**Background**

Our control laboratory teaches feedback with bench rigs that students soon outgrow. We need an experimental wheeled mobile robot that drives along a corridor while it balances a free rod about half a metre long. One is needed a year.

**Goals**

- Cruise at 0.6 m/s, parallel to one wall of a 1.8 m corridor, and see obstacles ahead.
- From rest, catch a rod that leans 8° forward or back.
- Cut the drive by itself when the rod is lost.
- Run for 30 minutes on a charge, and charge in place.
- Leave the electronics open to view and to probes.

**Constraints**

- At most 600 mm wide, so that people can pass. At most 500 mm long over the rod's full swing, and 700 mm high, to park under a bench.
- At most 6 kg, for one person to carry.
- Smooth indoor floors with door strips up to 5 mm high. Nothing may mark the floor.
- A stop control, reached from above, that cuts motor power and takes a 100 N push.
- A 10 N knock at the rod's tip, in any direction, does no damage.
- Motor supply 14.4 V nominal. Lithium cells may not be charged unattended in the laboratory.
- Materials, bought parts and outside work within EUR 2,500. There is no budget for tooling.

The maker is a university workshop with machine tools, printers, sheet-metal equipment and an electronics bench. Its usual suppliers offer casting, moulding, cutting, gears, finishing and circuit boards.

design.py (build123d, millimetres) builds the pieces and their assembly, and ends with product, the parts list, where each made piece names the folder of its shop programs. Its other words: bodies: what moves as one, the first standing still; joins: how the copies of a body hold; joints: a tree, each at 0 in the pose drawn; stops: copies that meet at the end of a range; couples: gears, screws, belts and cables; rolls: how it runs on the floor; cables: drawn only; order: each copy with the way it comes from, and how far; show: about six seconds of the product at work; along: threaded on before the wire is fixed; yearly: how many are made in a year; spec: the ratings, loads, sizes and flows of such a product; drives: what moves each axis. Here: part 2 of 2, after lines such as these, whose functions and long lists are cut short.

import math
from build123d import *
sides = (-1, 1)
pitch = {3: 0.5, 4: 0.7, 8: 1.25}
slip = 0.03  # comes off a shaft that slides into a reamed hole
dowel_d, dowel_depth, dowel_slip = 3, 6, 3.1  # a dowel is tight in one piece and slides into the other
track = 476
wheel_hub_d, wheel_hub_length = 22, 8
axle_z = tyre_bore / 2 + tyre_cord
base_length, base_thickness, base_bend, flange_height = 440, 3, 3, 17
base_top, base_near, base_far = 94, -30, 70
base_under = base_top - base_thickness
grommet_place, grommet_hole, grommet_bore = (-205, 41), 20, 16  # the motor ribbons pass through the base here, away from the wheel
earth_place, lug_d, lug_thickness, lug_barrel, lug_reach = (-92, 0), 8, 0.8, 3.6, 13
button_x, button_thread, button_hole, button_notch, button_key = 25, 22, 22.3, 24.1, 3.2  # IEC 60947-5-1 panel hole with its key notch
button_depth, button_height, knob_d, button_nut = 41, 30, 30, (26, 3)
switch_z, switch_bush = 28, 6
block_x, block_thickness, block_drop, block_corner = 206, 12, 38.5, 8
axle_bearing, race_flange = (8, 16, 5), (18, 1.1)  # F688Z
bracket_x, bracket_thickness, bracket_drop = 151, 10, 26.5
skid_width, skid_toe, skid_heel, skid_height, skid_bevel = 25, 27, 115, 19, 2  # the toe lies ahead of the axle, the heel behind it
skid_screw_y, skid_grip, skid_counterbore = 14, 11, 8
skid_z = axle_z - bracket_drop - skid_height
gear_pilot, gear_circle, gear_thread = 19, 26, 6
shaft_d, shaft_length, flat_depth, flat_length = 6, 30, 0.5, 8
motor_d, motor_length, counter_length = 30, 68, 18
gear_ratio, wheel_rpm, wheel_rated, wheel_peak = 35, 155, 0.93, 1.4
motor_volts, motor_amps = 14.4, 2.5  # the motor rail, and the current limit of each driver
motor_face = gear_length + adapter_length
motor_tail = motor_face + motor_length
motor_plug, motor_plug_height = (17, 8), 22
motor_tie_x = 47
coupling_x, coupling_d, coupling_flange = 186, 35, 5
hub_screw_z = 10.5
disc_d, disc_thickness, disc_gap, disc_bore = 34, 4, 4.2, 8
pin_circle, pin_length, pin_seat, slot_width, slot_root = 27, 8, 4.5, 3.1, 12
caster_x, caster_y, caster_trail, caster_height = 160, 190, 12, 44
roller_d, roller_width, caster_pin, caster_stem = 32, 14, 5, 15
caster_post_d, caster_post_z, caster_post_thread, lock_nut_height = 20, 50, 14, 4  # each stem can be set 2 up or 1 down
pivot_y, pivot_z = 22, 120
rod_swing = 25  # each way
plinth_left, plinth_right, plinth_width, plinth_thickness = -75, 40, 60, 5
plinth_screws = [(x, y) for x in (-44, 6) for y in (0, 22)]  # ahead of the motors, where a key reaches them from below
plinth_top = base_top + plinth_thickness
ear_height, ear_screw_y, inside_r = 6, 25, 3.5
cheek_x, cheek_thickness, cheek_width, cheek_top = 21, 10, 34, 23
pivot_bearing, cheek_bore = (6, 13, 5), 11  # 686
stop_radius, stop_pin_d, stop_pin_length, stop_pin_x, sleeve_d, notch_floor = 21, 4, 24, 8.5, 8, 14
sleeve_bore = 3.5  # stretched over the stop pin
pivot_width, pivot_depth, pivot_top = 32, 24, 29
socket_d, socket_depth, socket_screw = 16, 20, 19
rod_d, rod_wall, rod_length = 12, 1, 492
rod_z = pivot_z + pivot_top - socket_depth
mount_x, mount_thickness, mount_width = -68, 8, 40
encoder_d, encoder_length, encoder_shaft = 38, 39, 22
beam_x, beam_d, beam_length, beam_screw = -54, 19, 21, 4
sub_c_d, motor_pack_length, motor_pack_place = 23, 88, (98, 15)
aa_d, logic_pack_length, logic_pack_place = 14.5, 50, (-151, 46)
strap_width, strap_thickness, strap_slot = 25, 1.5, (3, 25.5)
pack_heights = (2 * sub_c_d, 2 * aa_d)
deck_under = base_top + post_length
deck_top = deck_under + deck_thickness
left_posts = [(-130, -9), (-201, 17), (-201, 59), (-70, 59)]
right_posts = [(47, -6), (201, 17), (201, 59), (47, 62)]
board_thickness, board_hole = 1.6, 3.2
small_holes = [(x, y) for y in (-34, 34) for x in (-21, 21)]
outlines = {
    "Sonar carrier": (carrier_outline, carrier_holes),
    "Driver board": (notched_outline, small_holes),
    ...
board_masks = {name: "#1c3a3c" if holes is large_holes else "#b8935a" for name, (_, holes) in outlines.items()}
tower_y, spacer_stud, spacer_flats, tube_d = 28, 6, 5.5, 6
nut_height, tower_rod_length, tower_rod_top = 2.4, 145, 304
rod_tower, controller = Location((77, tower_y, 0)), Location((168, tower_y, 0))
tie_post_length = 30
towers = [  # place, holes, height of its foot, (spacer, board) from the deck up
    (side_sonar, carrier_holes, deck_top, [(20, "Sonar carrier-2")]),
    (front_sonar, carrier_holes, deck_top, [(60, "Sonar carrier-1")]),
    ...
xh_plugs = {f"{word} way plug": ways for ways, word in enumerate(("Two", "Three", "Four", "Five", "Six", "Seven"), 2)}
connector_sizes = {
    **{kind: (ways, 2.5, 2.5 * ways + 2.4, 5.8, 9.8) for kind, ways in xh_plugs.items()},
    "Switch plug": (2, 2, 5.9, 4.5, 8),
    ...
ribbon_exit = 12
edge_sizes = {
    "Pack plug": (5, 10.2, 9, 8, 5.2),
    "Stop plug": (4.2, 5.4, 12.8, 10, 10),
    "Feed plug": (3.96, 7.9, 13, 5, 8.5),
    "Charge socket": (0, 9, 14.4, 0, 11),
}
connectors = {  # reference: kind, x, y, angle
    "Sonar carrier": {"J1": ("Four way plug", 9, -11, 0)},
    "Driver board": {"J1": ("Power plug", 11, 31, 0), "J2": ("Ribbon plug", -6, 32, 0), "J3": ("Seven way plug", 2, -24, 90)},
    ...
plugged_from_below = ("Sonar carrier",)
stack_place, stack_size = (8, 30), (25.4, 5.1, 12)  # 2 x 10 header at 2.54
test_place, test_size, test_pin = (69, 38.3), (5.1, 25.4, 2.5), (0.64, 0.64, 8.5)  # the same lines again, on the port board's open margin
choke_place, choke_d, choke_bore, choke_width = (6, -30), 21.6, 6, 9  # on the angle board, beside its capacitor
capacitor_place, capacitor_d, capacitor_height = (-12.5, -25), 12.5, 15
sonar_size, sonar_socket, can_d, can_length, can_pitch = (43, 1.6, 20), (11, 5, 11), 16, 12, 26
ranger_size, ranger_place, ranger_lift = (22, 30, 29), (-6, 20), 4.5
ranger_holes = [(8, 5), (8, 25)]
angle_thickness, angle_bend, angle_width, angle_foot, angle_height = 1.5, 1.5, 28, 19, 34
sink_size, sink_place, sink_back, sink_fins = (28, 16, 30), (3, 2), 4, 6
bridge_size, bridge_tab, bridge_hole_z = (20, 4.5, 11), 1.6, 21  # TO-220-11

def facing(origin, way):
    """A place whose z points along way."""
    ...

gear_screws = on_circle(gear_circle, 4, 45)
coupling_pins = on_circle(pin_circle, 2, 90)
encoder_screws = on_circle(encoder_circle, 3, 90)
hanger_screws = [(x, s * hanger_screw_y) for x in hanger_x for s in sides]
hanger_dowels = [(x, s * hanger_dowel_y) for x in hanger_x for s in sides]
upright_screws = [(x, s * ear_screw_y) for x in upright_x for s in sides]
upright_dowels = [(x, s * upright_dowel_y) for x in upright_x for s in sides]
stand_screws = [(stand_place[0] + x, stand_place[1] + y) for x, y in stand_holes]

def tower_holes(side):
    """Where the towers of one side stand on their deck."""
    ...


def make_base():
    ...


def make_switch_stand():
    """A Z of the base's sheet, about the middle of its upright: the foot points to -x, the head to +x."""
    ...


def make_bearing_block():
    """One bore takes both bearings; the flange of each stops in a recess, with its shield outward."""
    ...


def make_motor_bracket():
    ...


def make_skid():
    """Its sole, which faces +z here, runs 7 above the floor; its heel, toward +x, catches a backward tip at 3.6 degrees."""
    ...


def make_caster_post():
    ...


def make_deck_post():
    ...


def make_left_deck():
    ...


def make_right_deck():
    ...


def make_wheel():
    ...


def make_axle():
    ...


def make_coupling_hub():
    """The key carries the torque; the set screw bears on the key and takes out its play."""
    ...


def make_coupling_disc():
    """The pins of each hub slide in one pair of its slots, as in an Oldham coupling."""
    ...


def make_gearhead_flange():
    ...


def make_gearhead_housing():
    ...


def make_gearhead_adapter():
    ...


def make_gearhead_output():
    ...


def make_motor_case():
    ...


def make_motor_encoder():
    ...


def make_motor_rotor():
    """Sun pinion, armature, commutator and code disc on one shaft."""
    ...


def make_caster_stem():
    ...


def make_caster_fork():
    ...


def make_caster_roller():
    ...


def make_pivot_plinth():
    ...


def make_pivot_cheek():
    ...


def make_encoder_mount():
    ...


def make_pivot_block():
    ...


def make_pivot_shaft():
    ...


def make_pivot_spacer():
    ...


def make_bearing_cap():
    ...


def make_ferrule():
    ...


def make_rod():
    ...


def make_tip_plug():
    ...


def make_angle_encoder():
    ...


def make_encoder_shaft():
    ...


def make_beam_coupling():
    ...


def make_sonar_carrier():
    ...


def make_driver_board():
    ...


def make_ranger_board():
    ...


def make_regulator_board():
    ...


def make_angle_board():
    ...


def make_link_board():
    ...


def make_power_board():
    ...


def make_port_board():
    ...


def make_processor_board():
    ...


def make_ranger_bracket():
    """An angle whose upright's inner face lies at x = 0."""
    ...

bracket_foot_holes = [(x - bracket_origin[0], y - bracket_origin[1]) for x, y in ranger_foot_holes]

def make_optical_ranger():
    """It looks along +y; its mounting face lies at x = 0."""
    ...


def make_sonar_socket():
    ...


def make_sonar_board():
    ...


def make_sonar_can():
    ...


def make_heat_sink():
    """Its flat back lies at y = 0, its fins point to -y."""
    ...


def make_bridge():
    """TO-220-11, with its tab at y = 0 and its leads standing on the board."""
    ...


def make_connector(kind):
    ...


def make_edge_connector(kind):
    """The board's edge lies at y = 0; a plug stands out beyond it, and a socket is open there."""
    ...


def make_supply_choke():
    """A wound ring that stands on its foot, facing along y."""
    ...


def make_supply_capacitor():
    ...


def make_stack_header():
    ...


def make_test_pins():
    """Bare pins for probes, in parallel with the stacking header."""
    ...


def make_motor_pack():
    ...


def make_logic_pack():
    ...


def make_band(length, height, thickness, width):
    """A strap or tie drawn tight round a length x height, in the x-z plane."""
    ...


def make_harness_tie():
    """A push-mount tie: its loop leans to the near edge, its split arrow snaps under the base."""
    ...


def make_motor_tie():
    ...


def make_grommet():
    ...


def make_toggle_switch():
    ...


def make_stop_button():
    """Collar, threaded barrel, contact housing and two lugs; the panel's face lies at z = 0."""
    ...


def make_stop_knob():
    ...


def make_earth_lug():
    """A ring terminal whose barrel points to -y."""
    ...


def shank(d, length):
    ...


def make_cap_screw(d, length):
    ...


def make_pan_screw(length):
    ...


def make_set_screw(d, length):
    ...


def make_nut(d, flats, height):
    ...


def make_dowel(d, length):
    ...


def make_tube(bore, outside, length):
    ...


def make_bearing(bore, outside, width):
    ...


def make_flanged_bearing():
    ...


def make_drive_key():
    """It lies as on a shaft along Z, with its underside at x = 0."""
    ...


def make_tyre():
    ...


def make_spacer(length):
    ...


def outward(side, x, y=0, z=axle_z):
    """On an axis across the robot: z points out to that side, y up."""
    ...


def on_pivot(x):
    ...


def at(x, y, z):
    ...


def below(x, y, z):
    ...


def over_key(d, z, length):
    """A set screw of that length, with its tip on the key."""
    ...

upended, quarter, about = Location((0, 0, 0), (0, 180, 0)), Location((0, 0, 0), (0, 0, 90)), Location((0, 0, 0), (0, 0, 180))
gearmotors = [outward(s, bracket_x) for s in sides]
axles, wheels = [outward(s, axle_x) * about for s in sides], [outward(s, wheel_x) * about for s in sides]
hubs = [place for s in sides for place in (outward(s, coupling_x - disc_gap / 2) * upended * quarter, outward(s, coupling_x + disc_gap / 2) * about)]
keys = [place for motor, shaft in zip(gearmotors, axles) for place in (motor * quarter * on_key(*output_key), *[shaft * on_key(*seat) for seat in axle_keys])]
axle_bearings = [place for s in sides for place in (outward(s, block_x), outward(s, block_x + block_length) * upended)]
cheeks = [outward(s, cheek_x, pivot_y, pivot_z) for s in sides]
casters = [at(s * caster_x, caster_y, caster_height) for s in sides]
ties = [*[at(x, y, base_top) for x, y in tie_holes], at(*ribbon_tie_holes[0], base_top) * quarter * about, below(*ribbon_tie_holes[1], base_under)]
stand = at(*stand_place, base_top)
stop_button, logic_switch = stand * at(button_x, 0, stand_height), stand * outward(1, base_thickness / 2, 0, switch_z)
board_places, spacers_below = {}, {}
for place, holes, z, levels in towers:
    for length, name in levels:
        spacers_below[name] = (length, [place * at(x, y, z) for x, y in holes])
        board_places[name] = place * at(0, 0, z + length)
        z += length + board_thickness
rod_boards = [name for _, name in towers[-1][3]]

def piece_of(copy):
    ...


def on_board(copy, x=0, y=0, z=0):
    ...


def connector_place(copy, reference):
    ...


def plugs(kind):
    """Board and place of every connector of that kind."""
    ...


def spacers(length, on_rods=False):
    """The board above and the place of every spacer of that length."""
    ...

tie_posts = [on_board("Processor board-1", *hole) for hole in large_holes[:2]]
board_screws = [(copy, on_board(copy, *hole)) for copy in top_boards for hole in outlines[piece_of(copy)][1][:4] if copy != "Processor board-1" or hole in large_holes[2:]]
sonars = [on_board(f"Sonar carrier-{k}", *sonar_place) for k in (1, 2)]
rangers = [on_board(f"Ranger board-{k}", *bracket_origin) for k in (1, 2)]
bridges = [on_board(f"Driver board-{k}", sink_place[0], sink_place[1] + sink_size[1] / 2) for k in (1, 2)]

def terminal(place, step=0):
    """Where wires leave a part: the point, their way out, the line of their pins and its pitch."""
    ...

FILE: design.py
def mouth(copy, reference, pin=None):
    """The wire side of a plug, or of one of its pins."""
    kind = connectors[piece_of(copy)][reference][0]
    if kind in edge_sizes:
        step, _, _, beyond, height = edge_sizes[kind]
        return terminal(connector_place(copy, reference) * Location(((1.5 - pin) * step if pin else 0, beyond, height / 2), (-90, 0, 90 * (kind == "Stop plug"))), step)
    ways, step, _, depth, height = connector_sizes[kind]
    if kind == "Ribbon plug":
        return terminal(connector_place(copy, reference) * Location((0, depth / 2, ribbon_exit), (-90, 0, 0)), step)
    return terminal(connector_place(copy, reference) * at((pin - (ways + 1) / 2) * step if pin else 0, 0, height), step)


def outlet(point, way, row, step=0):
    return terminal(Plane(point, x_dir=row, z_dir=way).location, step)


def loom(start, way, end, colours, d, step=None):
    """Wires side by side from one terminal to another. A point of the way may add the direction that the flat of the loom faces there."""
    step = step or d + 0.1
    path = Edge.make_spline([start[0], *[p[:3] for p in way], end[0]], tangents=[start[1], -end[1]], scale=False)
    count = math.ceil(path.length / cable_step)
    spots, heads = path.positions([k / count for k in range(count + 1)]), [path.tangent_at(k / count) for k in range(count + 1)]
    marks = [(min(range(count), key=lambda k: (spots[k] - Vector(p[:3])).length), Vector(p[3])) for p in way if len(p) > 3]
    rows = [start[2]]
    for last, row in [(k, heads[k].cross(face)) for k, face in marks] + [(count, end[2])]:
        carried = [rows[-1]]
        for head in heads[len(rows):last + 1]:
            carried.append((carried[-1] - head * carried[-1].dot(head)).normalized())
        twist = (math.atan2(heads[last].cross(carried[-1]).dot(row), carried[-1].dot(row)) + math.pi / 2) % math.pi - math.pi / 2
        for k, (across, head) in enumerate(zip(carried[1:], heads[len(rows):]), 1):
            turn = twist * k / (len(carried) - 1)
            rows.append(across * math.cos(turn) + head.cross(across) * math.sin(turn))
    wires = []
    for n, colour in enumerate(colours):
        line = []
        for k, (spot, row) in enumerate(zip(spots, rows)):
            fan = [math.exp(-(far * cable_step / fan_length) ** 2) for far in (k, count - k)]
            line.append(spot + row * (n - (len(colours) - 1) / 2) * (step + fan[0] * (start[3] - step) + fan[1] * (end[3] - step)))
        wires.append({"d": d, "finish": f"{colour} plastic", "through": [["chassis", [round(v, 2) for v in p], [round(v, 3) for v in head]] for p, head in zip(line, heads)]})
    return wires


cable_step, fan_length = 9, 20
fine, strand, thin, signal, medium, heavy = 1, 1.2, 1.3, 1.7, 2, 2.6  # wire diameters over the insulation
grey, slate, pale, red, maroon, brown, ochre, violet, dark = "#85858c", "#8792a6", "#b9b4ac", "#a02018", "#5c2420", "#5a3a2a", "#9a6a38", "#55486c", "#16161a"
X, Y, Z, OUT = (1, 0, 0), (0, 1, 0), (0, 0, 1), (0, -1, 0.6)
ribbon_step = connector_sizes["Ribbon plug"][1]


def motor_mouth(side, tail, way):
    return outlet((side * (bracket_x - tail + 0.5 + motor_plug[0] / 2), way * motor_plug[1] / 2, axle_z + motor_plug_height - 3), (0, way, 0), (-side, 0, 0), ribbon_step)


def harness():
    encoder_tail = mount_x - encoder_length
    motor_pack_end = (motor_pack_place[0] + 30, motor_pack_place[1] + 1.5 * sub_c_d - 0.2, base_top + sub_c_d / 2)
    logic_pack_end = (logic_pack_place[0] + logic_pack_length / 2, logic_pack_place[1] + 16.5, base_top + 1.5 * aa_d)
    return [
        # Motor pack, stop button and the feeds of the two drivers
        *loom(outlet(motor_pack_end, Y, X, 4), [(133, 64, 110), (150, 82, 135), (168, 93, 162), (172, 88, 176)], mouth("Power board-1", "J1"), [red, dark], heavy),
        *loom(terminal(stop_button * below(0, 0, -button_depth), 8), [(197, 114, 136), (197, 100, 141), (196, 94, 163), (196, 88, 178)], mouth("Power board-1", "J2"), [red, red], heavy),
        *loom(mouth("Power board-1", "J3", 1), [(129, 84, 184), (114, 87, 187), (84, 78, 182), (48, 79, 177), (26, 76, 184), (3, 76, 191), (-21, 75, 193), (-40, 76, 208), (-55, 66, 204)], mouth("Driver board-2", "J1", 2), [red], heavy),
        *loom(mouth("Power board-1", "J3", 2), [(125, 82, 179), (111, 85, 176), (88, 82, 173), (48, 80, 167), (26, 78, 161), (3, 78, 156), (-20, 78, 163), (-42, 80, 178), (-53, 83, 196), (-60, 65, 202)], mouth("Driver board-2", "J1", 1), [dark], heavy),
        *loom(mouth("Power board-1", "J4", 1), [(147, 88, 182), (128, 95, 181), (90, 89, 178), (48, 85, 177), (10, 83, 191), (-20, 83, 197), (-55, 85, 200), (-90, 80, 204), (-107, 68, 205)], mouth("Driver board-1", "J1", 2), [maroon], heavy),
        *loom(mouth("Power board-1", "J4", 2), [(143, 84, 178), (126, 92, 171), (99, 92, 160), (56, 85, 146), (34, 84, 139), (3, 84, 143), (-20, 84, 149), (-60, 88, 168), (-100, 86, 194), (-113, 70, 205)], mouth("Driver board-1", "J1", 1), [dark], heavy),
        # Motor ribbons, five cores to a pole: over the left of the base, through their tie and the grommet, and back below it
        *loom(mouth("Driver board-1", "J2"), [(-129, 76, 178), (-129, 72, 155), (-129, 45, 141), (-136, 14, 133, Z), (-155, -5, 128), (-178, -14, 121, OUT), (-199, -15, 112), (-210, 2, 105, Z), (-212, 17, 105.5, Z), (-208, 34, 106.5), (-205, 42.5, 94, Y),
                                              (-202, 43, 78, Y), (-187, 45, 71, Y), (-145, 48, 79), (-100, 51.5, 81.5, Y), (-77, 53, 74, Y), (-55, 48, 67), (-38, 33, 68), (-33, 18, 71)], motor_mouth(-1, motor_tail, 1), [slate] * 10, strand, ribbon_step),
        *loom(mouth("Driver board-2", "J2"), [(-73, 77, 178), (-78, 77, 156), (-86, 58, 148), (-84, 25, 146, Z), (-86, -4, 141), (-98, -19, 130), (-118, -23, 120, OUT), (-145, -24, 112), (-178, -25, 107, OUT), (-202, -19, 104), (-210, 2, 102, Z), (-212, 17, 102.5, Z),
                                              (-208, 33, 103), (-205, 39.5, 94, Y), (-202, 40, 78, Y), (-187, 42, 71, Y), (-145, 45, 79), (-100, 48.5, 81.5, Y), (-55, 50, 83, Y), (0, 49, 79, Y), (27, 30, 74)], motor_mouth(1, motor_tail, 1), [slate] * 10, strand, ribbon_step),
        # Wheel encoder ribbons, from the port board down the near face
        *loom(mouth("Port board-1", "J2"), [(249, 16, 212), (243, 15, 201), (229, 10, 191), (232, 0, 171, X), (220, -24, 154), (190, -24, 159, OUT), (162, -29, 146), (138, -34, 127, OUT), (119, -39, 104), (107, -39, 81, Y), (98, -31, 65),
                                            (72, -23, 69), (42, -24, 69), (21, -24, 71)], motor_mouth(1, motor_tail + counter_length, -1), [grey] * 10, strand, ribbon_step),
        *loom(mouth("Port board-1", "J3"), [(249, 42, 212), (243, 40, 200), (230, 32, 188), (226, 18, 164, X), (220, -18, 144), (196, -26, 145, OUT), (168, -29, 135), (145, -35, 118, OUT), (130, -39, 98), (125, -38, 74, Y), (112, -33, 56),
                                            (80, -30, 57), (25, -30, 63), (-8, -22, 69)], motor_mouth(-1, motor_tail + counter_length, -1), [grey] * 10, strand, ribbon_step),
        # Drive signals and sonars, tied along the near edge
        *loom(mouth("Driver board-2", "J3"), [(-66, -6, 199), (-66, -22, 191), (-64, -21, 171), (-63, -22, 138), (-59, -20, 114), (-47, -20, 104, OUT), (-19, -20, 100), (25, -22, 99), (68, -27, 105), (101, -33, 106, OUT), (130, -30, 125),
                                              (145, -25, 150, OUT), (182, -4, 154), (223, 3, 159), (224, -4, 182), (228, -16, 220), (233, -7, 235)], mouth("Port board-1", "J4"), [maroon, grey, violet, red, grey, maroon, red], fine),
        *loom(mouth("Driver board-1", "J3"), [(-121, -6, 199), (-122, -22, 191), (-125, -27, 168), (-118, -25, 141), (-93, -29, 119), (-70, -27, 105), (-47, -24, 101, OUT), (-15, -27, 98), (25, -29, 97), (65, -29, 97), (94, -26, 103, OUT), (124, -23, 117),
                                              (148, -20, 142, OUT), (189, -14, 154), (214, 0, 153), (225, -12, 176), (228, -5, 220), (227, 12, 238), (226, 31, 233)], mouth("Port board-1", "J5"), [pale, grey, violet, maroon, grey, violet, pale], fine),
        *loom(mouth("Sonar carrier-1", "J1"), [(-178, 39, 202), (-168, 22, 187), (-159, -6, 178), (-148, -23, 167), (-128, -30, 151), (-99, -36, 125, OUT), (-70, -35, 106), (-33, -35, 92, Y), (25, -34, 91), (70, -34, 97), (99, -30, 100, OUT), (124, -29, 116),
                                               (153, -22, 137, OUT), (181, -13, 144), (218, -8, 154), (223, -13, 180), (233, -10, 228), (234, 21, 242), (227, 49, 234)], mouth("Port board-1", "J6"), [grey, violet, grey, brown], thin),
        *loom(mouth("Sonar carrier-2", "J1"), [(-174, 26, 170), (-166, 14, 171, Z), (-165, -8, 171, Z), (-156, -23, 164), (-135, -32, 147), (-101, -39, 125, OUT), (-73, -38, 103), (-33, -37, 88, Y), (24, -39, 86), (68, -40, 93), (94, -32, 100, OUT), (124, -32, 112),
                                               (154, -26, 137, OUT), (187, -20, 146), (215, -13, 150), (230, -18, 180), (238, -6, 227), (238, 28, 241), (229, 64, 234)], mouth("Port board-1", "J7"), [brown, grey, ochre, grey], thin),
        # Optical rangers: their pigtails, and their outputs on the far side, away from the motor leads
        *[wire for k, (x, y, z) in enumerate((tuple(place.position) for place in rangers), 1) for wire in loom(
            outlet((x - 10, y - ranger_size[1] / 2, z + 10), (0, -1, 0), (-1, 0, 0), 1.4), [(x - 12, y - 26, z + 14), (x - 16, y - 36, z + 21), (x - 18, y - 43, z + 18)], mouth(f"Ranger board-{k}", "J1"), [dark, dark, dark], thin)],
        *loom(mouth("Ranger board-1", "J2"), [(-100, 38, 240), (-91, 40, 237, X), (-96, 49, 219, X), (-94, 62, 210), (-80, 76, 212), (-48, 76, 204), (-37, 74.5, 180, Y), (-37, 73, 133), (-22, 71, 104), (20, 70, 103, Y), (45, 71, 114), (47, 73, 145, Y),
                                              (50, 76, 180), (70, 82, 210), (114, 89, 226), (140, 86, 242)], mouth("Processor board-1", "J4"), [slate] * 3, signal, 2),
        *loom(mouth("Ranger board-2", "J2"), [(-44, 32, 242), (-33, 39, 240), (-32, 58, 208), (-30.5, 71, 180, Y), (-30, 72, 132), (-19, 72, 109.5), (19, 72, 105, Y), (38.5, 72, 115), (41, 73, 146, Y),
                                              (44, 76, 183), (64, 79, 216), (110, 84, 232), (128, 80, 239)], mouth("Processor board-1", "J3"), [slate] * 3, signal, 2),
        # Logic pack, its switch, and 5 V to the processor board
        *loom(outlet(logic_pack_end, X, (0, 0, -1), 2), [(-115, 58, 121), (-108, 48, 142), (-88, 30, 153), (-58, 12, 156), (-38, -12, 158), (-19, -21, 162), (3, -21, 162), (22, -19, 171), (38, -16, 187), (52, -17, 207), (61, -11, 212)], mouth("Regulator board-1", "J1"), [red, maroon], signal),
        *loom(terminal(logic_switch * below(2, 0, -18.1), 4), [(147, 120, 133), (141, 112, 160), (120, 102, 186), (88, 90, 204), (74, 72, 214)], mouth("Regulator board-1", "J2"), [red, red], thin),
        *loom(mouth("Regulator board-1", "J3", 1), [(88, 67, 214), (106, 73, 222), (119, 62, 240), (146, 52, 240), (173, 50, 257), (190, 54, 252), (211, 55, 252), (226, 55, 263), (222, 60, 277), (212, 70, 279), (211, 75, 256)], mouth("Processor board-1", "J5", 1), [maroon], medium),
        *loom(mouth("Regulator board-1", "J3", 2), [(91, 66, 213), (108, 71, 219), (122, 56, 236), (150, 46, 238), (178, 50, 254), (200, 50, 250), (230, 46, 252), (243, 51, 265), (236, 63, 280), (234, 77, 270), (220, 76, 248)], mouth("Processor board-1", "J5", 2), [brown], medium),
        # Angle encoder; the base's earth lead; the angle bus and the serial link
        *loom(outlet((encoder_tail, pivot_y - 8, pivot_z + 10), (-1, 0, 0), Y, 1.1), [(-119, 5, 133), (-120, -16, 136), (-114, -34, 125), (-96, -42, 110), (-70, -44, 85, Y), (-33, -46, 71), (3, -47, 70), (37, -47, 90), (64, -43, 123, Y), (84, -34, 160), (94, -24, 192), (100, -19, 228),
                                                                                 (106, -9, 252), (103, 8, 266), (91, 21, 266)], mouth("Angle board-1", "J1"), [pale] * 6, fine),
        *loom(outlet((earth_place[0], earth_place[1] - lug_reach, base_top + lug_barrel / 2 + 0.2), (0, -1, 0), X),
              [(-92, -28, 97), (-93, -41, 85), (-92, -43, 53), (-84, -42, 22), (-51, -42, 12), (-11, -36, 16), (20, -26, 26), (46, -26, 40), (76, -42, 62), (101, -47, 95), (117, -43, 135), (125, -30, 175), (126, -15, 197), (127, -2, 200)],
              mouth("Power board-1", "J6"), [grey], signal),
        *loom(mouth("Angle board-1", "J2"), [(76, 35, 266), (99, 36, 266), (112, 31, 278), (132, 28, 281), (155, 10, 267), (168, -14, 255), (170, -24, 224, Y), (173, -34, 191), (187, -32, 183, Y), (198, -26, 195), (199, -22, 234, Y), (202, -9, 250), (204, 5, 245)],
              mouth("Processor board-1", "J2"), [brown, ochre, brown, maroon, brown], signal),
        *loom(mouth("Link board-1", "J1"), [(97, 48, 298), (110, 42, 296), (127, 35, 285), (149, 25, 272, OUT), (170, 15, 263), (205, 5, 263, OUT), (234, 0, 265), (256, 0, 254), (271, 8, 236), (270, 24, 231, (1, 0, -1)), (254, 36, 247), (228, 46, 248), (206, 57, 245)],
              mouth("Processor board-1", "J1"), [brown, maroon, dark, maroon, brown, maroon], signal),
    ]


if __name__ == "__main__":
    wheel, tyre, axle, hub, disc = make_wheel(), make_tyre(), make_axle(), make_coupling_hub(), make_coupling_disc()
    block, drive_key, bracket, skid = make_bearing_block(), make_drive_key(), make_motor_bracket(), make_skid()
    gearmotor = [make() for make in (make_gearhead_flange, make_gearhead_housing, make_gearhead_adapter, make_gearhead_output, make_motor_case, make_motor_rotor, make_motor_encoder)]
    caster_post, stem, fork, roller = make_caster_post(), make_caster_stem(), make_caster_fork(), make_caster_roller()
    axle_inner, axle_outer = make_flanged_bearing()
    pivot_inner, pivot_outer = make_bearing(*pivot_bearing)
    cheek, pivot_spacer, deck_post, motor_tie = make_pivot_cheek(), make_pivot_spacer(), make_deck_post(), make_motor_tie()
    stop_pin, sleeve = make_dowel(stop_pin_d, stop_pin_length), make_tube(sleeve_bore, sleeve_d, cheek_thickness)
    short_dowel, long_dowel = make_dowel(dowel_d, pin_length), make_dowel(dowel_d, 2 * plinth_thickness)
    m3x12, m3x14, m4x8, m4x10, m4x20, m8x12 = [make_cap_screw(*size) for size in ((3, 12), (3, 14), (4, 8), (4, 10), (4, 20), (8, 12))]
    pan6, pan8, nut, lock_nut = make_pan_screw(6), make_pan_screw(8), make_nut(3, 5.5, nut_height), make_nut(8, 13, lock_nut_height)
    set3x6, set4x4, set4x6, set4x8 = [make_set_screw(*size) for size in ((3, 6), (4, 4), (4, 6), (4, 8))]
    spacer = {length: make_spacer(length) for length in (8, 12, 20, 30, 45, 60)}
    tube = {length: make_tube(board_hole, tube_d, length) for length, _ in towers[-1][3]}
    plug = {kind: make_connector(kind) for kind in connector_sizes} | {kind: make_edge_connector(kind) for kind in edge_sizes}
    carrier, driver, ranger_board, tower_rod = make_sonar_carrier(), make_driver_board(), make_ranger_board(), shank(3, tower_rod_length)
    sonar_socket_body, sonar_board, can = make_sonar_socket(), make_sonar_board(), make_sonar_can()
    ranger_bracket, ranger, sink, bridge = make_ranger_bracket(), make_optical_ranger(), make_heat_sink(), make_bridge()
    nut4, harness_tie = make_nut(4, 7, 3.2), make_harness_tie()
    on_flat = shaft_d / 2 - flat_depth

    assembly = Compound(children=[
        at(0, 0, base_under) * make_base(),  # Base-1
        *[outward(s, block_x) * block for s in sides],  # Bearing block
        *[place * axle_outer for place in axle_bearings],  # Axle bearing outer
        *[place * axle_inner for place in axle_bearings],  # Axle bearing inner
        *[place * axle for place in axles],  # Axle
        *[place * drive_key for place in keys],  # Drive key
        *[place * hub for place in hubs],  # Coupling hub
        *[place * at(x, y, pin_seat - pin_length) * short_dowel for place in hubs for x, y in coupling_pins],  # Coupling pin
        *[place * over_key(shaft_d, hub_screw_z, 6) * set4x6 for place in hubs],  # Hub screw
        *[outward(s, coupling_x - disc_thickness / 2) * disc for s in sides],  # Coupling disc
        *[place * wheel for place in wheels],  # Wheel
        *[place * over_key(axle_bearing[0], wheel_hub_length / 2, 6) * set4x6 for place in wheels],  # Wheel screw
        *[outward(s, track / 2) * tyre for s in sides],  # Tyre
        *[place * bracket for place in gearmotors],  # Motor bracket
        *[place * gearmotor[0] for place in gearmotors],  # Gearhead flange
        *[place * gearmotor[1] for place in gearmotors],  # Gearhead housing
        *[place * gearmotor[2] for place in gearmotors],  # Gearhead adapter
        *[place * quarter * gearmotor[3] for place in gearmotors],  # Gearhead output
        *[place * gearmotor[4] for place in gearmotors],  # Motor case
        *[place * gearmotor[5] for place in gearmotors],  # Motor rotor
        *[place * gearmotor[6] for place in gearmotors],  # Motor encoder
        *[place * at(x, y, bracket_thickness) * m3x14 for place in gearmotors for x, y in gear_screws],  # Gearhead screw
        *[outward(s, motor_tie_x) * motor_tie for s in sides],  # Motor tie
        *[below(s * (bracket_x + bracket_thickness / 2), 0, skid_z + skid_height) * quarter * skid for s in sides],  # Skid
        *[below(s * (bracket_x + bracket_thickness / 2), k * skid_screw_y, skid_z + skid_height - skid_grip) * m4x20 for s in sides for k in sides],  # Skid screw
        *[at(x, y, base_top) * m4x10 for x, y in hanger_screws],  # Hanger screw
        *[at(x, y, base_top - pin_length) * short_dowel for x, y in hanger_dowels],  # Hanger dowel
        *[at(s * caster_x, caster_y, caster_post_z) * caster_post for s in sides],  # Caster post
        *[at(s * caster_x, caster_y, base_top) * m8x12 for s in sides],  # Caster screw
        *[place * stem for place in casters],  # Caster stem
        *[place * fork for place in casters],  # Caster fork
        *[outward(1, s * caster_x, caster_y - caster_trail, roller_d / 2) * roller for s in sides],  # Caster roller
        *[at(s * caster_x, caster_y, caster_post_z - lock_nut_height) * lock_nut for s in sides],  # Caster nut

        at(0, pivot_y, base_top) * make_pivot_plinth(),  # Pivot plinth-1
        *[below(x, pivot_y + y, base_under) * m4x8 for x, y in plinth_screws],  # Plinth screw
        *[place * cheek for place in cheeks],  # Pivot cheek
        on_pivot(mount_x) * make_encoder_mount(),  # Encoder mount-1
        *[at(x, pivot_y + y, plinth_top + ear_height) * m4x10 for x, y in upright_screws],  # Upright screw
        *[at(x, pivot_y + y, base_top) * long_dowel for x, y in upright_dowels],  # Upright dowel
        *[place * pivot_outer for place in cheeks],  # Pivot bearing outer
        *[place * pivot_inner for place in cheeks],  # Pivot bearing inner
        on_pivot(cheek_x + cheek_thickness) * upended * make_bearing_cap(),  # Bearing cap-1
        on_pivot(0) * make_pivot_shaft(),  # Pivot shaft-1
        on_pivot(0) * make_pivot_block(),  # Pivot block-1
        on_pivot(0) * facing((on_flat + 8, 0, 0), (1, 0, 0)) * set4x8,  # Block screw-1
        on_pivot(0) * facing((socket_d / 2 - slip + 4, socket_screw, 0), (1, 0, 0)) * set4x4,  # Ferrule screw-1
        *[outward(s, pivot_width / 2, pivot_y, pivot_z) * pivot_spacer for s in sides],  # Pivot spacer
        *[outward(s, stop_pin_x, pivot_y, pivot_z + stop_radius) * stop_pin for s in sides],  # Stop pin
        *[outward(s, cheek_x, pivot_y, pivot_z + stop_radius) * sleeve for s in sides],  # Stop sleeve
        below(0, pivot_y, pivot_z + pivot_top) * make_ferrule(),  # Ferrule-1
        at(0, pivot_y, rod_z) * make_rod(),  # Rod-1
        below(0, pivot_y, rod_z + rod_length) * make_tip_plug(),  # Tip plug-1
        on_pivot(mount_x) * make_angle_encoder(),  # Angle encoder-1
        on_pivot(mount_x) * make_encoder_shaft(),  # Encoder shaft-1
        *[on_pivot(mount_x) * at(x, y, mount_thickness) * m3x12 for x, y in encoder_screws],  # Encoder screw
        on_pivot(beam_x) * make_beam_coupling(),  # Beam coupling-1
        *[on_pivot(beam_x) * facing((on_flat + 6, 0, z), (1, 0, 0)) * set3x6 for z in (beam_screw, beam_length - beam_screw)],  # Beam screw

        at(*motor_pack_place, base_top) * make_motor_pack(),  # Motor pack-1
        at(*logic_pack_place, base_top) * make_logic_pack(),  # Logic pack-1
        at(*motor_pack_place, (base_under + base_top + pack_heights[0]) / 2) * make_band(motor_pack_length, pack_heights[0] + base_thickness, strap_thickness, strap_width),  # Motor pack strap-1
        at(*logic_pack_place, (base_under + base_top + pack_heights[1]) / 2) * make_band(logic_pack_length, pack_heights[1] + base_thickness, strap_thickness, strap_width),  # Logic pack strap-1
        stand * make_switch_stand(),  # Switch stand-1
        *[at(x, y, base_top + base_thickness) * m4x10 for x, y in stand_screws],  # Stand screw
        *[below(x, y, base_under) * nut4 for x, y in stand_screws],  # Stand nut
        stop_button * make_stop_button(),  # Stop button-1
        stop_button * make_stop_knob(),  # Stop knob-1
        stop_button * below(0, 0, -base_thickness) * make_nut(button_thread, *button_nut),  # Button nut-1
        logic_switch * make_toggle_switch(),  # Logic switch-1
        logic_switch * make_nut(switch_bush, 10, 3.2),  # Switch nut-1
        at(*earth_place, base_top) * make_earth_lug(),  # Earth lug-1
        at(*earth_place, base_top + lug_thickness) * m4x10,  # Earth screw-1
        below(*earth_place, base_under) * nut4,  # Earth nut-1
        at(*grommet_place, base_under) * make_grommet(),  # Grommet-1
        *[place * harness_tie for place in ties],  # Harness tie

        *[at(x, y, base_top) * deck_post for x, y in left_posts + right_posts],  # Deck post
        *[below(x, y, base_under) * m4x10 for x, y in left_posts + right_posts],  # Post screw
        at(0, 0, deck_under) * make_left_deck(),  # Left deck-1
        at(0, 0, deck_under) * make_right_deck(),  # Right deck-1
        *[at(x, y, deck_top) * m4x10 for x, y in left_posts + right_posts],  # Deck screw
        *[below(x, y, deck_under) * nut for s in sides for x, y in tower_holes(s)],  # Deck nut
        *[place * spacer[8] for _, place in spacers(8)],  # Spacer 8
        *[place * spacer[12] for _, place in spacers(12)],  # Spacer 12
        *[place * spacer[20] for _, place in spacers(20)],  # Spacer 20
        *[place * spacer[30] for _, place in spacers(30)],  # Spacer 30
        *[place * spacer[45] for _, place in spacers(45)],  # Spacer 45
        *[place * spacer[60] for _, place in spacers(60)],  # Spacer 60
        *[place * spacer[tie_post_length] for place in tie_posts],  # Tie post
        *[place * pan6 for _, place in board_screws],  # Board screw
        *[rod_tower * at(x, y, tower_rod_top) * tower_rod for x, y in small_holes],  # Tower rod
        *[rod_tower * at(x, y, deck_top) * nut for x, y in small_holes],  # Foot nut
        *[place * tube[22] for _, place in spacers(22, True)],  # Tube 22
        *[place * tube[50] for _, place in spacers(50, True)],  # Tube 50
        *[place * tube[30] for _, place in spacers(30, True)],  # Tube 30
        *[on_board("Link board-1", x, y) * nut for x, y in small_holes],  # Top nut

        *[board_places[f"Sonar carrier-{k}"] * carrier for k in (1, 2)],  # Sonar carrier
        *[board_places[f"Driver board-{k}"] * driver for k in (1, 2)],  # Driver board
        *[board_places[f"Ranger board-{k}"] * ranger_board for k in (1, 2)],  # Ranger board
        board_places["Regulator board-1"] * make_regulator_board(),  # Regulator board-1
        board_places["Angle board-1"] * make_angle_board(),  # Angle board-1
        board_places["Link board-1"] * make_link_board(),  # Link board-1
        board_places["Power board-1"] * make_power_board(),  # Power board-1
        board_places["Port board-1"] * make_port_board(),  # Port board-1
        board_places["Processor board-1"] * make_processor_board(),  # Processor board-1
        on_board("Port board-1", *stack_place) * make_stack_header(),  # Stack header-1
        on_board("Port board-1", *test_place) * make_test_pins(),  # Test pins-1
        *[place * plug["Two way plug"] for _, place in plugs("Two way plug")],  # Two way plug
        *[place * plug["Three way plug"] for _, place in plugs("Three way plug")],  # Three way plug
        *[place * plug["Four way plug"] for _, place in plugs("Four way plug")],  # Four way plug
        *[place * plug["Five way plug"] for _, place in plugs("Five way plug")],  # Five way plug
        *[place * plug["Six way plug"] for _, place in plugs("Six way plug")],  # Six way plug
        *[place * plug["Seven way plug"] for _, place in plugs("Seven way plug")],  # Seven way plug
        *[place * plug["Switch plug"] for _, place in plugs("Switch plug")],  # Switch plug
        *[place * plug["Earth plug"] for _, place in plugs("Earth plug")],  # Earth plug
        *[place * plug["Pack plug"] for _, place in plugs("Pack plug")],  # Pack plug
        *[place * plug["Stop plug"] for _, place in plugs("Stop plug")],  # Stop plug
        *[place * plug["Feed plug"] for _, place in plugs("Feed plug")],  # Feed plug
        *[place * plug["Charge socket"] for _, place in plugs("Charge socket")],  # Charge socket
        *[place * plug["Power plug"] for _, place in plugs("Power plug")],  # Power plug
        *[place * plug["Ribbon plug"] for _, place in plugs("Ribbon plug")],  # Ribbon plug
        on_board("Angle board-1", *choke_place) * make_supply_choke(),  # Supply choke-1
        on_board("Angle board-1", *capacitor_place) * make_supply_capacitor(),  # Supply capacitor-1
        *[place * sonar_socket_body for place in sonars],  # Sonar socket
        *[place * sonar_board for place in sonars],  # Sonar board
        *[place * facing((s * can_pitch / 2, sonar_size[1] / 2, sonar_socket[2] + sonar_size[2] / 2), (0, 1, 0)) * can for place in sonars for s in sides],  # Sonar can
        *[place * ranger_bracket for place in rangers],  # Ranger bracket
        *[place * at(x, y, angle_thickness) * pan8 for place in rangers for x, y in bracket_foot_holes],  # Bracket screw
        *[place * below(x, y, -board_thickness) * nut for place in rangers for x, y in bracket_foot_holes],  # Bracket nut
        *[place * at(0, 0, ranger_lift) * ranger for place in rangers],  # Optical ranger
        *[place * facing((angle_thickness, y, ranger_lift + z), (1, 0, 0)) * pan8 for place in rangers for y, z in ranger_holes],  # Ranger screw
        *[place * sink for place in bridges],  # Heat sink
        *[place * bridge for place in bridges],  # Bridge
        *[place * facing((0, bridge_tab, bridge_hole_z), (0, 1, 0)) * pan6 for place in bridges],  # Bridge screw
    ])


# ---------------------------------------------------------------- product

def copies(piece, *numbers):
    return [f"{piece}-{n}" for n in numbers]


def first(piece, count):
    return copies(piece, *range(1, count + 1))


def share(piece, k, count):
    """The copies that belong to the k-th of several like units."""
    return copies(piece, *range((k - 1) * count + 1, k * count + 1))


def made(name, material, finish):
    return {name: {"folder": name.lower().replace(" ", "_"), "material": material, "finish": finish}}


def bought(name, what, finish, material=None, grams=None, **more):
    given = {"bought": what, "finish": finish, "material": material, "grams": grams, **more}
    return {name: {key: value for key, value in given.items() if value is not None}}


def thread(d, start, end, male=False, fine_pitch=None):
    return {"male": male, "d": d, "pitch": fine_pitch or pitch[d], "from": start, "to": end}


def spacer_piece(name, length):
    threads = [thread(3, [0, 0, 0], [0, 0, -spacer_stud], male=True), thread(3, [0, 0, length], [0, 0, length - spacer_stud])]
    return bought(name, f"aluminium hexagon spacer M3 x {length}, male and female", "aluminium", "aluminium", threads=threads)


def put(names, way=None, travel=30, **more):
    return {"put": [names] if isinstance(names, str) else list(names), **({"from": list(way), "travel": travel} if way else {}), **more}


alloy, sheet_alloy, black = "aluminium 6061-T6", "aluminium 5052-H32", "blackened steel"
bright = "aluminium"
gearmotor_name = "planetary gearbox motor 12 V 15 W, 35:1, keyed shaft, with 500-line encoder"
encoder_name, caster_name, sonar_name = "incremental encoder 5 V, 1000 lines and index, 38 mm, screened lead", "swivel caster 32 mm, M8 stem", "ultrasonic ranger 5 V 30 mA, 43 x 20"
bearing_name, button_name = "flanged ball bearing F688Z, 8 x 16 x 5", "latching mushroom stop button 22 mm, twist to release, break contact 10 A at 24 V DC"
pieces = {
    **made("Base", sheet_alloy, bright),
    **{k: v for name in ("Bearing block", "Motor bracket", "Coupling hub", "Wheel", "Caster post", "Pivot plinth", "Pivot cheek", "Encoder mount", "Bearing cap", "Tip plug", "Deck post") for k, v in made(name, alloy, bright).items()},
    **made("Axle", "stainless steel 303", "stainless steel"),
    **made("Pivot shaft", "stainless steel 303", "stainless steel"),
    **made("Coupling disc", "acetal (POM)", "black plastic"),
    **made("Pivot spacer", "acetal (POM)", "white plastic"),
    **made("Skid", "phenolic laminate", "#6e4a22 plastic"),
    **made("Left deck", "phenolic laminate", "#7a5426 plastic"),
    **made("Right deck", "phenolic laminate", "#7a5426 plastic"),
    **made("Pivot block", alloy, "black anodised"),
    **made("Rod", "aluminium 6063-T6", "black anodised"),
    **made("Ferrule", "brass C360", "brass"),
    **made("Ranger bracket", sheet_alloy, bright),
    **made("Switch stand", sheet_alloy, bright),
    **{k: v for name in outlines for k, v in made(name, "FR4", f"{board_masks[name]} plastic").items()},

    **bought("Gearhead flange", gearmotor_name, "steel", "steel", 45, threads=[thread(3, [x, y, 0], [x, y, -gear_thread]) for x, y in gear_screws]),
    **bought("Gearhead housing", gearmotor_name, black, "steel", 75),
    **bought("Gearhead adapter", gearmotor_name, bright, "aluminium", 10),
    **bought("Gearhead output", gearmotor_name, "steel", "steel", 85),
    **bought("Motor case", gearmotor_name, black, "steel", 115),
    **bought("Motor rotor", gearmotor_name, "copper", "steel", 45),
    **bought("Motor encoder", gearmotor_name, "black plastic", "PBT-GF30", 15),
    **bought("Angle encoder", encoder_name, "black paint", "aluminium", 85, threads=[thread(3, [x, y, 0], [x, y, -7]) for x, y in encoder_screws]),
    **bought("Encoder shaft", encoder_name, "steel", "stainless steel 304", 12),
    **bought("Beam coupling", "slit beam coupling 19 x 21, bores 6", bright, "aluminium", 13, threads=[thread(3, [beam_d / 2, 0, z], [shaft_d / 2, 0, z]) for z in (beam_screw, beam_length - beam_screw)]),
    **bought("Caster stem", caster_name, "yellow zinc steel", "steel", 26, threads=[thread(8, [0, 0, 0], [0, 0, caster_stem], male=True)]),
    **bought("Caster fork", caster_name, "yellow zinc steel", "steel", 32),
    **bought("Caster roller", caster_name, "#6e4a22 plastic", "PA6", 12),

    **bought("Axle bearing inner", bearing_name, "steel", "bearing steel 100Cr6", 1.3),
    **bought("Axle bearing outer", bearing_name, "steel", "bearing steel 100Cr6", 2.8),
    **bought("Drive key", "parallel key DIN 6885 A 2 x 2 x 10", "steel", "steel C45"),
    **bought("Pivot bearing inner", "BEARING 686", "steel"),
    **bought("Pivot bearing outer", "BEARING 686", "steel"),
    **bought("Tyre", "ORING 90x5", "black rubber", "rubber NBR"),
    **bought("Stop pin", "hardened dowel pin ISO 8734, 4 x 24", "steel", "bearing steel 100Cr6"),
    **bought("Stop sleeve", "rubber tube 3.5 x 8, 10 long", "#6a2a1c rubber", "rubber NR"),
    **bought("Grommet", "rubber grommet for a 20 hole in 3 mm sheet", "black rubber", "rubber EPDM"),
    **bought("Motor pack", "NiMH battery pack 14.4 V 2 Ah, twelve sub-C cells, with a 7 A PTC fuse inside its sleeve and a keyed lead", "#16161c plastic", "steel", 625),
    **bought("Logic pack", "NiMH battery pack 7.2 V 2 Ah, six AA cells, with a 2 A PTC fuse inside its sleeve and a keyed lead", "black plastic", "steel", 170),
    **bought("Motor pack strap", "hook-and-loop strap 25 x 300", "black fabric", "fabric"),
    **bought("Logic pack strap", "hook-and-loop strap 25 x 200", "black fabric", "fabric"),
    **bought("Motor tie", "cable tie 4.8 x 150", "black plastic", "PA6", flexible=True),
    **bought("Harness tie", "push-mount cable tie 3.6 x 110, for a 4 mm hole", "black plastic", "PA6"),
    **bought("Logic switch", "toggle switch, one pole, 5 A at 28 V, bush M6 x 0.75", "steel", "steel", 5, threads=[thread(switch_bush, [0, 0, -base_thickness], [0, 0, 5], True, 0.75)]),
    **bought("Stop button", button_name, "steel", "stainless steel 304", 32, threads=[thread(button_thread, [0, 0, -base_thickness], [0, 0, -15], True, 1)]),
    **bought("Stop knob", button_name, "#8c1c14 plastic", "PA6", 8),
    **bought("Button nut", "panel nut M22 x 1", "steel", "stainless steel 304", threads=[thread(button_thread, [0, 0, 0], [0, 0, button_nut[1]], False, 1)]),
    **bought("Earth lug", "crimp ring terminal M4", "steel", "copper"),
    **bought("Supply choke", "toroidal choke 100 uH 2 A, upright", "#5a2014 plastic", "steel", 14),
    **bought("Supply capacitor", "electrolytic capacitor 68 uF 100 V, 12.5 x 15", "#8a7a62 plastic", "aluminium", 3),
    **bought("Sonar socket", sonar_name, "black plastic", "PBT-GF30", 1),
    **bought("Sonar board", sonar_name, "#14483a plastic", "FR4", 4),
    **bought("Sonar can", sonar_name, bright, "aluminium", 2),
    **bought("Optical ranger", "infrared range sensor 5 V 35 mA, 0.2 to 1.5 m, analogue", "#2c343e plastic", "ABS", 18, threads=[thread(3, [0, y, z], [-7, y, z]) for y, z in ranger_holes]),
    **bought("Heat sink", "finned heat sink 28 x 16 x 30 with solder tags", "black anodised", "aluminium", threads=[thread(3, [0, 0, bridge_hole_z], [0, -sink_back, bridge_hole_z])]),
    **bought("Bridge", "H-bridge LMD18200T, 3 A, TO-220-11", "black plastic", "PBT-GF30", 5),
    **bought("Stack header", "stacking header and socket 2 x 10, 12 high", "black plastic", "PBT-GF30", 3),
    **bought("Test pins", "pin header 2 x 10, 2.54 pitch, upright", "black plastic", "PBT-GF30", 1),
    **{k: v for kind, ways in xh_plugs.items() for k, v in bought(kind, f"JST XH connector, {ways} way, 3 A, header with plug", "white plastic", "PA6").items()},
    **bought("Power plug", "JST VH connector, 2 way, 10 A, header with plug", "white plastic", "PA6"),
    **bought("Switch plug", "JST PH connector, 2 way, 2 A, header with plug", "white plastic", "PA6"),
    **bought("Earth plug", "single-pole connector, 1.3 mm pin with insulated socket", "white plastic", "PA6"),
    **bought("Pack plug", "XT30 connector, 15 A, right-angle header with plug", "yellow plastic", "PA6"),
    **bought("Stop plug", "Mini-Fit Jr connector, 2 way, 9 A, right-angle header with plug", "white plastic", "PA6"),
    **bought("Feed plug", "JST VH connector, 2 way, 10 A, side-entry header with plug", "white plastic", "PA6"),
    **bought("Charge socket", "DC socket 5.5 x 2.1, 2.5 A, for circuit boards", "black plastic", "PBT-GF30"),
    **bought("Ribbon plug", "IDC ribbon connector 2 x 5, box header with plug", "black plastic", "PBT-GF30"),
    **{k: v for length in (8, 12, 20, 30, 45, 60) for k, v in spacer_piece(f"Spacer {length}", length).items()},
    **spacer_piece("Tie post", tie_post_length),
    **{k: v for length, _ in towers[-1][3] for k, v in bought(f"Tube {length}", f"nylon distance tube 3.2 x 6 x {length}", "white plastic", "PA6").items()},
    **{name: {"bought": size, "finish": black} for name, size in {
        "Hanger screw": "ISO4762 M4x10", "Upright screw": "ISO4762 M4x10", "Post screw": "ISO4762 M4x10", "Deck screw": "ISO4762 M4x10", "Plinth screw": "ISO4762 M4x8",
        "Skid screw": "ISO4762 M4x20", "Gearhead screw": "ISO4762 M3x14", "Encoder screw": "ISO4762 M3x12", "Caster screw": "ISO4762 M8x12", "Stand screw": "ISO4762 M4x10",
        "Hub screw": "ISO4026 M4x6", "Wheel screw": "ISO4026 M4x6", "Block screw": "ISO4026 M4x8", "Ferrule screw": "ISO4026 M4x4", "Beam screw": "ISO4026 M3x6"}.items()},
    **{name: {"bought": size, "finish": "steel"} for name, size in {
        "Board screw": "ISO7045 M3x6", "Ranger screw": "ISO7045 M3x8", "Bridge screw": "ISO7045 M3x6", "Bracket screw": "ISO7045 M3x8", "Tower rod": "ROD M3x145",
        "Deck nut": "ISO4032 M3", "Foot nut": "ISO4032 M3", "Top nut": "ISO4032 M3", "Bracket nut": "ISO4032 M3", "Caster nut": "ISO4035 M8", "Switch nut": "ISO4035 M6x0.75",
        "Coupling pin": "ISO2338 3x8", "Hanger dowel": "ISO2338 3x8", "Upright dowel": "ISO2338 3x10",
        "Stand nut": "ISO4032 M4", "Earth screw": "ISO4762 M4x10", "Earth nut": "ISO4032 M4"}.items()},
}

up, down, left, right, ahead = (0, 0, 1), (0, 0, -1), (-1, 0, 0), (1, 0, 0), (0, 1, 0)
bodies, joints, couples, drives = {"chassis": ["Base-1"]}, [], [], []
# Every metal thread that holds a hub, hanger, post or caster goes in with medium thread locker, which no join lists
joins = [["Bearing cap-1", "Pivot cheek-2", "press"], ["Rod-1", "Ferrule-1", "glue"], ["Tip plug-1", "Rod-1", "glue"], ["Grommet-1", "Base-1", "snap"],
         *[[tie, "Base-1", "snap"] for tie in first("Harness tie", len(ties))], ["Stack header-1", "Port board-1", "solder"], ["Test pins-1", "Port board-1", "solder"], ["Stack header-1", "Processor board-1", "solder"],
         *[[f"{pack} strap-1", f"{pack}-1", "tie"] for pack in ("Motor pack", "Logic pack")],
         *[[dowel, "Pivot plinth-1", "press"] for dowel in first("Upright dowel", 6)],
         *[[pin, f"Coupling hub-{n}", "press"] for n in range(1, 5) for pin in share("Coupling pin", n, 2)]]
order = [
    put("Base-1"),
    put(copies("Deck post", 1, 5), up), put(copies("Post screw", 1, 5), down, 15),
    put(first("Caster post", 2), down), put(first("Caster screw", 2), up, 15),
    {"group": "stand", "steps": [put("Switch stand-1"), put(["Stop button-1", "Stop knob-1"], up, 45), put("Button nut-1", down, 40), put("Logic switch-1", left, 20), put("Switch nut-1", right, 20)]},
    put("@stand", up), put(first("Stand screw", 2), up, 15), put(first("Stand nut", 2), down, 10),
    put("Earth lug-1", up, 10), put("Earth screw-1", up, 15), put("Earth nut-1", down, 10),
    put("Grommet-1", up, 10), put(first("Harness tie", 3), up, 10), put("Harness tie-4", down, 10),
]

# The pivot is built on its plinth, from the encoder to the right.
pivot_steps = [
    put("Pivot plinth-1"), put(first("Upright dowel", 6), up, 15),
    {"group": "encoder", "steps": [put("Encoder mount-1"), put(["Angle encoder-1", "Encoder shaft-1"], left), put(first("Encoder screw", 3), right, 15),
                                   put("Beam coupling-1", right), put("Beam screw-1", ahead, 10)]},
    put("@encoder", up),
]
block_steps, running_gear = [put("Pivot block-1")], []

for k, s, side in zip((1, 2), sides, ("left", "right")):
    out, inward = (s, 0, 0), (-s, 0, 0)
    inner, outer = share("Axle bearing inner", k, 2), share("Axle bearing outer", k, 2)
    motor_hub, axle_hub = share("Coupling hub", k, 2)
    motor_screw, axle_screw = share("Hub screw", k, 2)
    motor_key, axle_key, wheel_key = share("Drive key", k, 3)
    pins, dowels, screws = share("Coupling pin", k, 4), share("Hanger dowel", k, 4), share("Hanger screw", k, 4)
    unit = [f"{part}-{k}" for part in ("Gearhead flange", "Gearhead housing", "Gearhead adapter", "Gearhead output", "Motor case", "Motor rotor", "Motor encoder")]
    bodies[f"{side} wheel"] = [f"{part}-{k}" for part in ("Wheel", "Tyre", "Wheel screw", "Axle", "Coupling disc", "Gearhead output")] + inner + pins + [motor_hub, axle_hub, motor_screw, axle_screw, motor_key, axle_key, wheel_key]
    bodies[f"{side} rotor"], bodies[f"{side} fork"], bodies[f"{side} roller"] = [f"Motor rotor-{k}"], [f"Caster fork-{k}"], [f"Caster roller-{k}"]
    joints += [
        {"name": f"{side} wheel", "type": "hinge", "on": "chassis", "moves": f"{side} wheel", "at": [s * track / 2, 0, axle_z], "axis": left},
        {"name": f"{side} rotor", "type": "hinge", "on": "chassis", "moves": f"{side} rotor", "at": [s * (bracket_x - motor_face), 0, axle_z], "axis": left},
        {"name": f"{side} swivel", "type": "hinge", "on": "chassis", "moves": f"{side} fork", "at": [s * caster_x, caster_y, caster_height], "axis": up},
        {"name": f"{side} roller", "type": "hinge", "on": f"{side} fork", "moves": f"{side} roller", "at": [s * caster_x, caster_y - caster_trail, roller_d / 2], "axis": left},
    ]
    couples.append({"follows": f"{side} rotor", "drive": f"{side} wheel", "ratio": gear_ratio, "between": [f"Motor rotor-{k}", f"Gearhead output-{k}"], "unit": True})
    drives.append({"joint": f"{side} wheel", "by": [f"Motor case-{k}", f"Motor rotor-{k}"], "rated": wheel_rated, "peak": wheel_peak, "speed": 6 * wheel_rpm})
    joins += [
        *[[race, f"Bearing block-{k}", "press"] for race in outer],
        *[[dowel, f"Bearing block-{k}", "press"] for dowel in dowels[:2]], *[[dowel, f"Motor bracket-{k}", "press"] for dowel in dowels[2:]],
        [f"Tyre-{k}", f"Wheel-{k}", "snap"],  # stretched 5% over the rim into its groove, where it grips by friction
        [f"Motor tie-{k}", f"Motor case-{k}", "tie"],
        [f"Pivot bearing outer-{k}", f"Pivot cheek-{k}", "press"],
        [f"Stop pin-{k}", "Pivot block-1", "press"], [f"Stop sleeve-{k}", f"Stop pin-{k}", "press"],
        [f"Sonar socket-{k}", f"Sonar carrier-{k}", "solder"], [f"Bridge-{k}", f"Driver board-{k}", "solder"], [f"Heat sink-{k}", f"Driver board-{k}", "solder"],
    ]
    block_steps += [put(f"Stop pin-{k}", out), put(f"Stop sleeve-{k}", out, 15)]
    pivot_steps += [{"group": f"{side} cheek", "steps": [put(f"Pivot cheek-{k}"), put([f"Pivot bearing outer-{k}", f"Pivot bearing inner-{k}"], inward, 10)]}, put(f"@{side} cheek", up, 50)]
    running_gear += [
        {"group": f"{side} caster", "steps": [put([f"Caster stem-{k}", f"Caster fork-{k}", f"Caster roller-{k}"]), put(f"Caster nut-{k}", up, 20)]},
        put(f"@{side} caster", down),
        {"group": f"{side} axle hub", "steps": [put(axle_hub), put(pins[2:], inward, 10)]},
        {"group": f"{side} axle", "steps": [
            put(f"Bearing block-{k}"), put([outer[0], inner[0]], inward, 10), put([outer[1], inner[1]], out, 10), put(f"Axle-{k}", out, 40), put([axle_key, wheel_key], (0, -s, 0), 10),
            put(f"@{side} axle hub", inward, 20), put(axle_screw, (0, -s, 0), 12), put(f"Coupling disc-{k}", inward, 10)]},
        put(f"@{side} axle", down), put(dowels[:2], up, 12), put(screws[:2], up, 15),
        {"group": f"{side} motor hub", "steps": [put(motor_hub), put(pins[:2], out, 10)]},
        {"group": f"{side} motor", "steps": [
            put(f"Motor bracket-{k}"), put(unit, inward, 35), put(share("Gearhead screw", k, 4), out, 20), put(motor_key, up, 10), put(f"@{side} motor hub", out, 20), put(motor_screw, up, 12),
            put(f"Skid-{k}", down, 10), put(share("Skid screw", k, 2), down, 40), put(f"Motor tie-{k}", in_place="tied")]},
        put(f"@{side} motor", path=[[-4 * s, 0, 0], [0, 0, -100]]), put(dowels[2:], up, 12), put(screws[2:], up, 15),
        {"group": f"{side} wheel", "steps": [put(f"Wheel-{k}"), put(f"Tyre-{k}", out, 15)]},
        put(f"@{side} wheel", out, 20), put(f"Wheel screw-{k}", (0, -s, 0), 12),
    ]

bodies["pendulum"] = ["Pivot block-1", "Pivot shaft-1", "Block screw-1", "Ferrule screw-1", "Ferrule-1", "Rod-1", "Tip plug-1", "Encoder shaft-1", "Beam coupling-1",
                      *[copy for part in ("Beam screw", "Pivot spacer", "Stop pin", "Stop sleeve", "Pivot bearing inner") for copy in first(part, 2)]]
# The rod has no drive and no holder: it stays upright only while the wheels balance it, and otherwise lies on one of its stops.
# The centre of mass lies 34 ahead of the axle and 99 high, so the casters stay down to 0.34 g, or 0.59 N m a wheel; the processor asks for 0.5 N m at most.
# That catches a lean of 10 degrees either way from rest. Beyond 12 degrees the processor drops ENABLE, the bridges open and the cart coasts.
# The encoder's index is set to the upright rod at the beam coupling; the inertial sensor on the processor board gives the chassis's own pitch.
joints.append({"name": "rod", "type": "hinge", "on": "chassis", "moves": "pendulum", "at": [0, pivot_y, pivot_z], "axis": left, "range": [-rod_swing, rod_swing]})
pivot_steps += [
    put(first("Upright screw", 6), up, 15), put(first("Pivot spacer", 2), up, 45), {"group": "block", "steps": block_steps}, put("@block", up, 45),
    put("Pivot shaft-1", right, 80), put(["Block screw-1", "Beam screw-2"], ahead, 12), put("Bearing cap-1", right, 10),
]
order += [
    {"group": "pivot", "steps": pivot_steps}, put("@pivot", up, 80), put(first("Plinth screw", 4), down, 10), *running_gear,
    put(["Motor pack-1", "Logic pack-1"], up, 80), put(["Motor pack strap-1", "Logic pack strap-1"], in_place="tied"),
]

# Each deck takes three posts, its spacers and all its boards on the bench, and goes on as one unit.
spacer_copies = {copy: [] for copy in board_places}
for size, on_rods in sorted({(length, copy in rod_boards) for copy, (length, _) in spacers_below.items()}):
    for n, (copy, _) in enumerate(spacers(size, on_rods), 1):
        spacer_copies[copy].append(f"{'Tube' if on_rods else 'Spacer'} {size}-{n}")
fittings = {copy: [] for copy in board_places}
for kind in (*connector_sizes, *edge_sizes):
    for n, (copy, _) in enumerate(plugs(kind), 1):
        fittings[copy].append(put(f"{kind}-{n}", down if piece_of(copy) in plugged_from_below else up, 10))
        joins.append([f"{kind}-{n}", copy, "solder"])
fittings["Port board-1"].append(put(["Stack header-1", "Test pins-1"], up, 10))
fittings["Angle board-1"].append(put(["Supply choke-1", "Supply capacitor-1"], up, 10))
joins += [[part, "Angle board-1", "solder"] for part in ("Supply choke-1", "Supply capacitor-1")]
for k in (1, 2):
    fittings[f"Sonar carrier-{k}"].append(put([f"Sonar socket-{k}", f"Sonar board-{k}", *share("Sonar can", k, 2)], up, 10))
    fittings[f"Driver board-{k}"][:0] = [{"group": f"bridge {k}", "steps": [put(f"Heat sink-{k}"), put(f"Bridge-{k}", ahead, 10), put(f"Bridge screw-{k}", ahead, 10)]}, put(f"@bridge {k}", up, 10)]
    fittings[f"Ranger board-{k}"][:0] = [put(f"Ranger bracket-{k}", up, 10), put(share("Bracket screw", k, 2), up, 40), put(share("Bracket nut", k, 2), down, 10),
                                         put(f"Optical ranger-{k}", left), put(share("Ranger screw", k, 2), right, 10)]
lowest = [spacer_copies[levels[0][1]] for _, _, _, levels in towers[:-1]]
deck_nuts = first("Deck nut", len(tower_holes(-1)) + len(tower_holes(1)))
lifting = {-1: (2, 3, 4), 1: (6, 7, 8)}
deck_steps = {s: [put(f"{side} deck-1"), put(copies("Deck post", *lifting[s]), down), put(copies("Deck screw", *lifting[s]), up, 15)] for s, side in zip(sides, ("Left", "Right"))}
deck_steps[-1] += [put(sum(lowest[:4], []), up, 10), put(deck_nuts[:len(tower_holes(-1))], down, 10)]
deck_steps[1] += [put(lowest[4], up, 10), put(first("Tower rod", 4), up, 15), put(first("Foot nut", 4), up, 140), put(deck_nuts[len(tower_holes(-1)):], down, 10)]
for place, _, _, levels in towers:
    steps = deck_steps[1 if place.position.X > 0 else -1]
    for level, (_, copy) in enumerate(levels):
        if level or place is rod_tower:
            steps.append(put(spacer_copies[copy], up, 140 if place is rod_tower else 10))
        steps += [{"group": copy.lower(), "steps": [put(copy), *fittings[copy]]}, put(f"@{copy.lower()}", up, 140)]
        if screws := [f"Board screw-{n}" for n, (held, _) in enumerate(board_screws, 1) if held == copy]:
            steps.append(put(screws, up, 10))
deck_steps[1] += [put(first("Tie post", 2), up, 10), put(first("Top nut", 4), up, 35)]
order += [
    {"group": "left deck", "steps": deck_steps[-1]}, {"group": "right deck", "steps": deck_steps[1]}, put("@left deck", up, 80), put("@right deck", up, 80),
    put(copies("Post screw", *lifting[-1], *lifting[1]), down, 15), put(copies("Deck screw", 1, 5), up, 100),
    {"group": "rod", "steps": [put("Rod-1"), put("Ferrule-1", down), put("Tip plug-1", up, 15)]}, put("@rod", up), put("Ferrule screw-1", ahead, 10),
]

product = {
    "name": "Wheeled inverted pendulum robot",
    "yearly": 1,
    "pieces": pieces,
    "bodies": bodies,
    "joins": joins,
    "joints": joints,
    "stops": [{"joint": "rod", "at": s * rod_swing, "between": ["Stop sleeve-1", "Pivot cheek-1"]} for s in sides],
    "couples": couples,
    "drives": drives,
    "rolls": {"along": ahead, "wheels": [["left wheel", "Tyre-1"], ["right wheel", "Tyre-2"], ["left roller", "Caster roller-1"], ["right roller", "Caster roller-2"]]},
    # Rails: 14.4 V, 5 A at most, from the motor pack through its PTC, the 6.3 A fuse, the stop button and a soft-start transistor to two bridges (3 A steadily, from 12 V up);
    # 7.2 V from the logic pack, through its PTC, the 2 A fuse and the logic switch, to the step-down converter; 5 V, 0.4 A from it to the processor board,
    # which hands it on to the port board, encoders and sensors; 3.3 V, 0.1 A on the processor board; 5 V, 10 mA on each driver board, from the motor rail.
    # A diode behind each fuse blows it if a supply is reversed. Each pack is charged in place, behind its fuse, through the socket on the near edge of its board;
    # both sockets take the one charger for 6 to 12 cells. With its strap open, a pack slides out forward.
    # Left and right motor: driver boards 1 and 2, by a ribbon each. Each board chops its motor's current at 2.5 A, in a stall, a reversal or braking, and lets it coast while ENABLE is low.
    # Port J5 and J4 give them PWM, direction and ENABLE, and take back current, rail voltage and thermal flag. The processor drops ENABLE after 2 s over 1.7 A,
    # at a thermal flag, or when the stop button has cut the rail, and raises it again only at the start key.
    # Both ribbons run pin to pin; the motors face opposite ways, so the processor inverts the left direction signal.
    # Right and left wheel encoder: ribbons to port J2 and J3. Angle encoder: five cores and a screen, grounded at the angle board; then processor J2.
    # Front and side sonar: port J6 and J7. Optical rangers: their boards, then processor J4 and J3. Start key and serial line: link board, processor J1.
    # The base, and with it the motor cans, is bonded to ground at power board J6.
    "cables": harness(),
    "order": order,
    "show": [
        {"move": {"rod": 8}, "seconds": 0.6},
        {"move": {"roll": 350, "rod": -8}, "seconds": 1.4},
        {"move": {"roll": 450, "rod": 0}, "seconds": 0.8},
        {"move": {"roll": 380, "rod": -7, "left swivel": 180, "right swivel": 180}, "seconds": 0.8},
        {"move": {"roll": 60, "rod": 7}, "seconds": 1.4},
        {"move": {"roll": 0, "rod": 0}, "seconds": 1},
    ],
    "spec": {"size": [None, None, 625], "grams": 4700, "volts": motor_volts,
             "loads": [{"on": "Stop knob-1", "newtons": 100, "way": down}]},
}
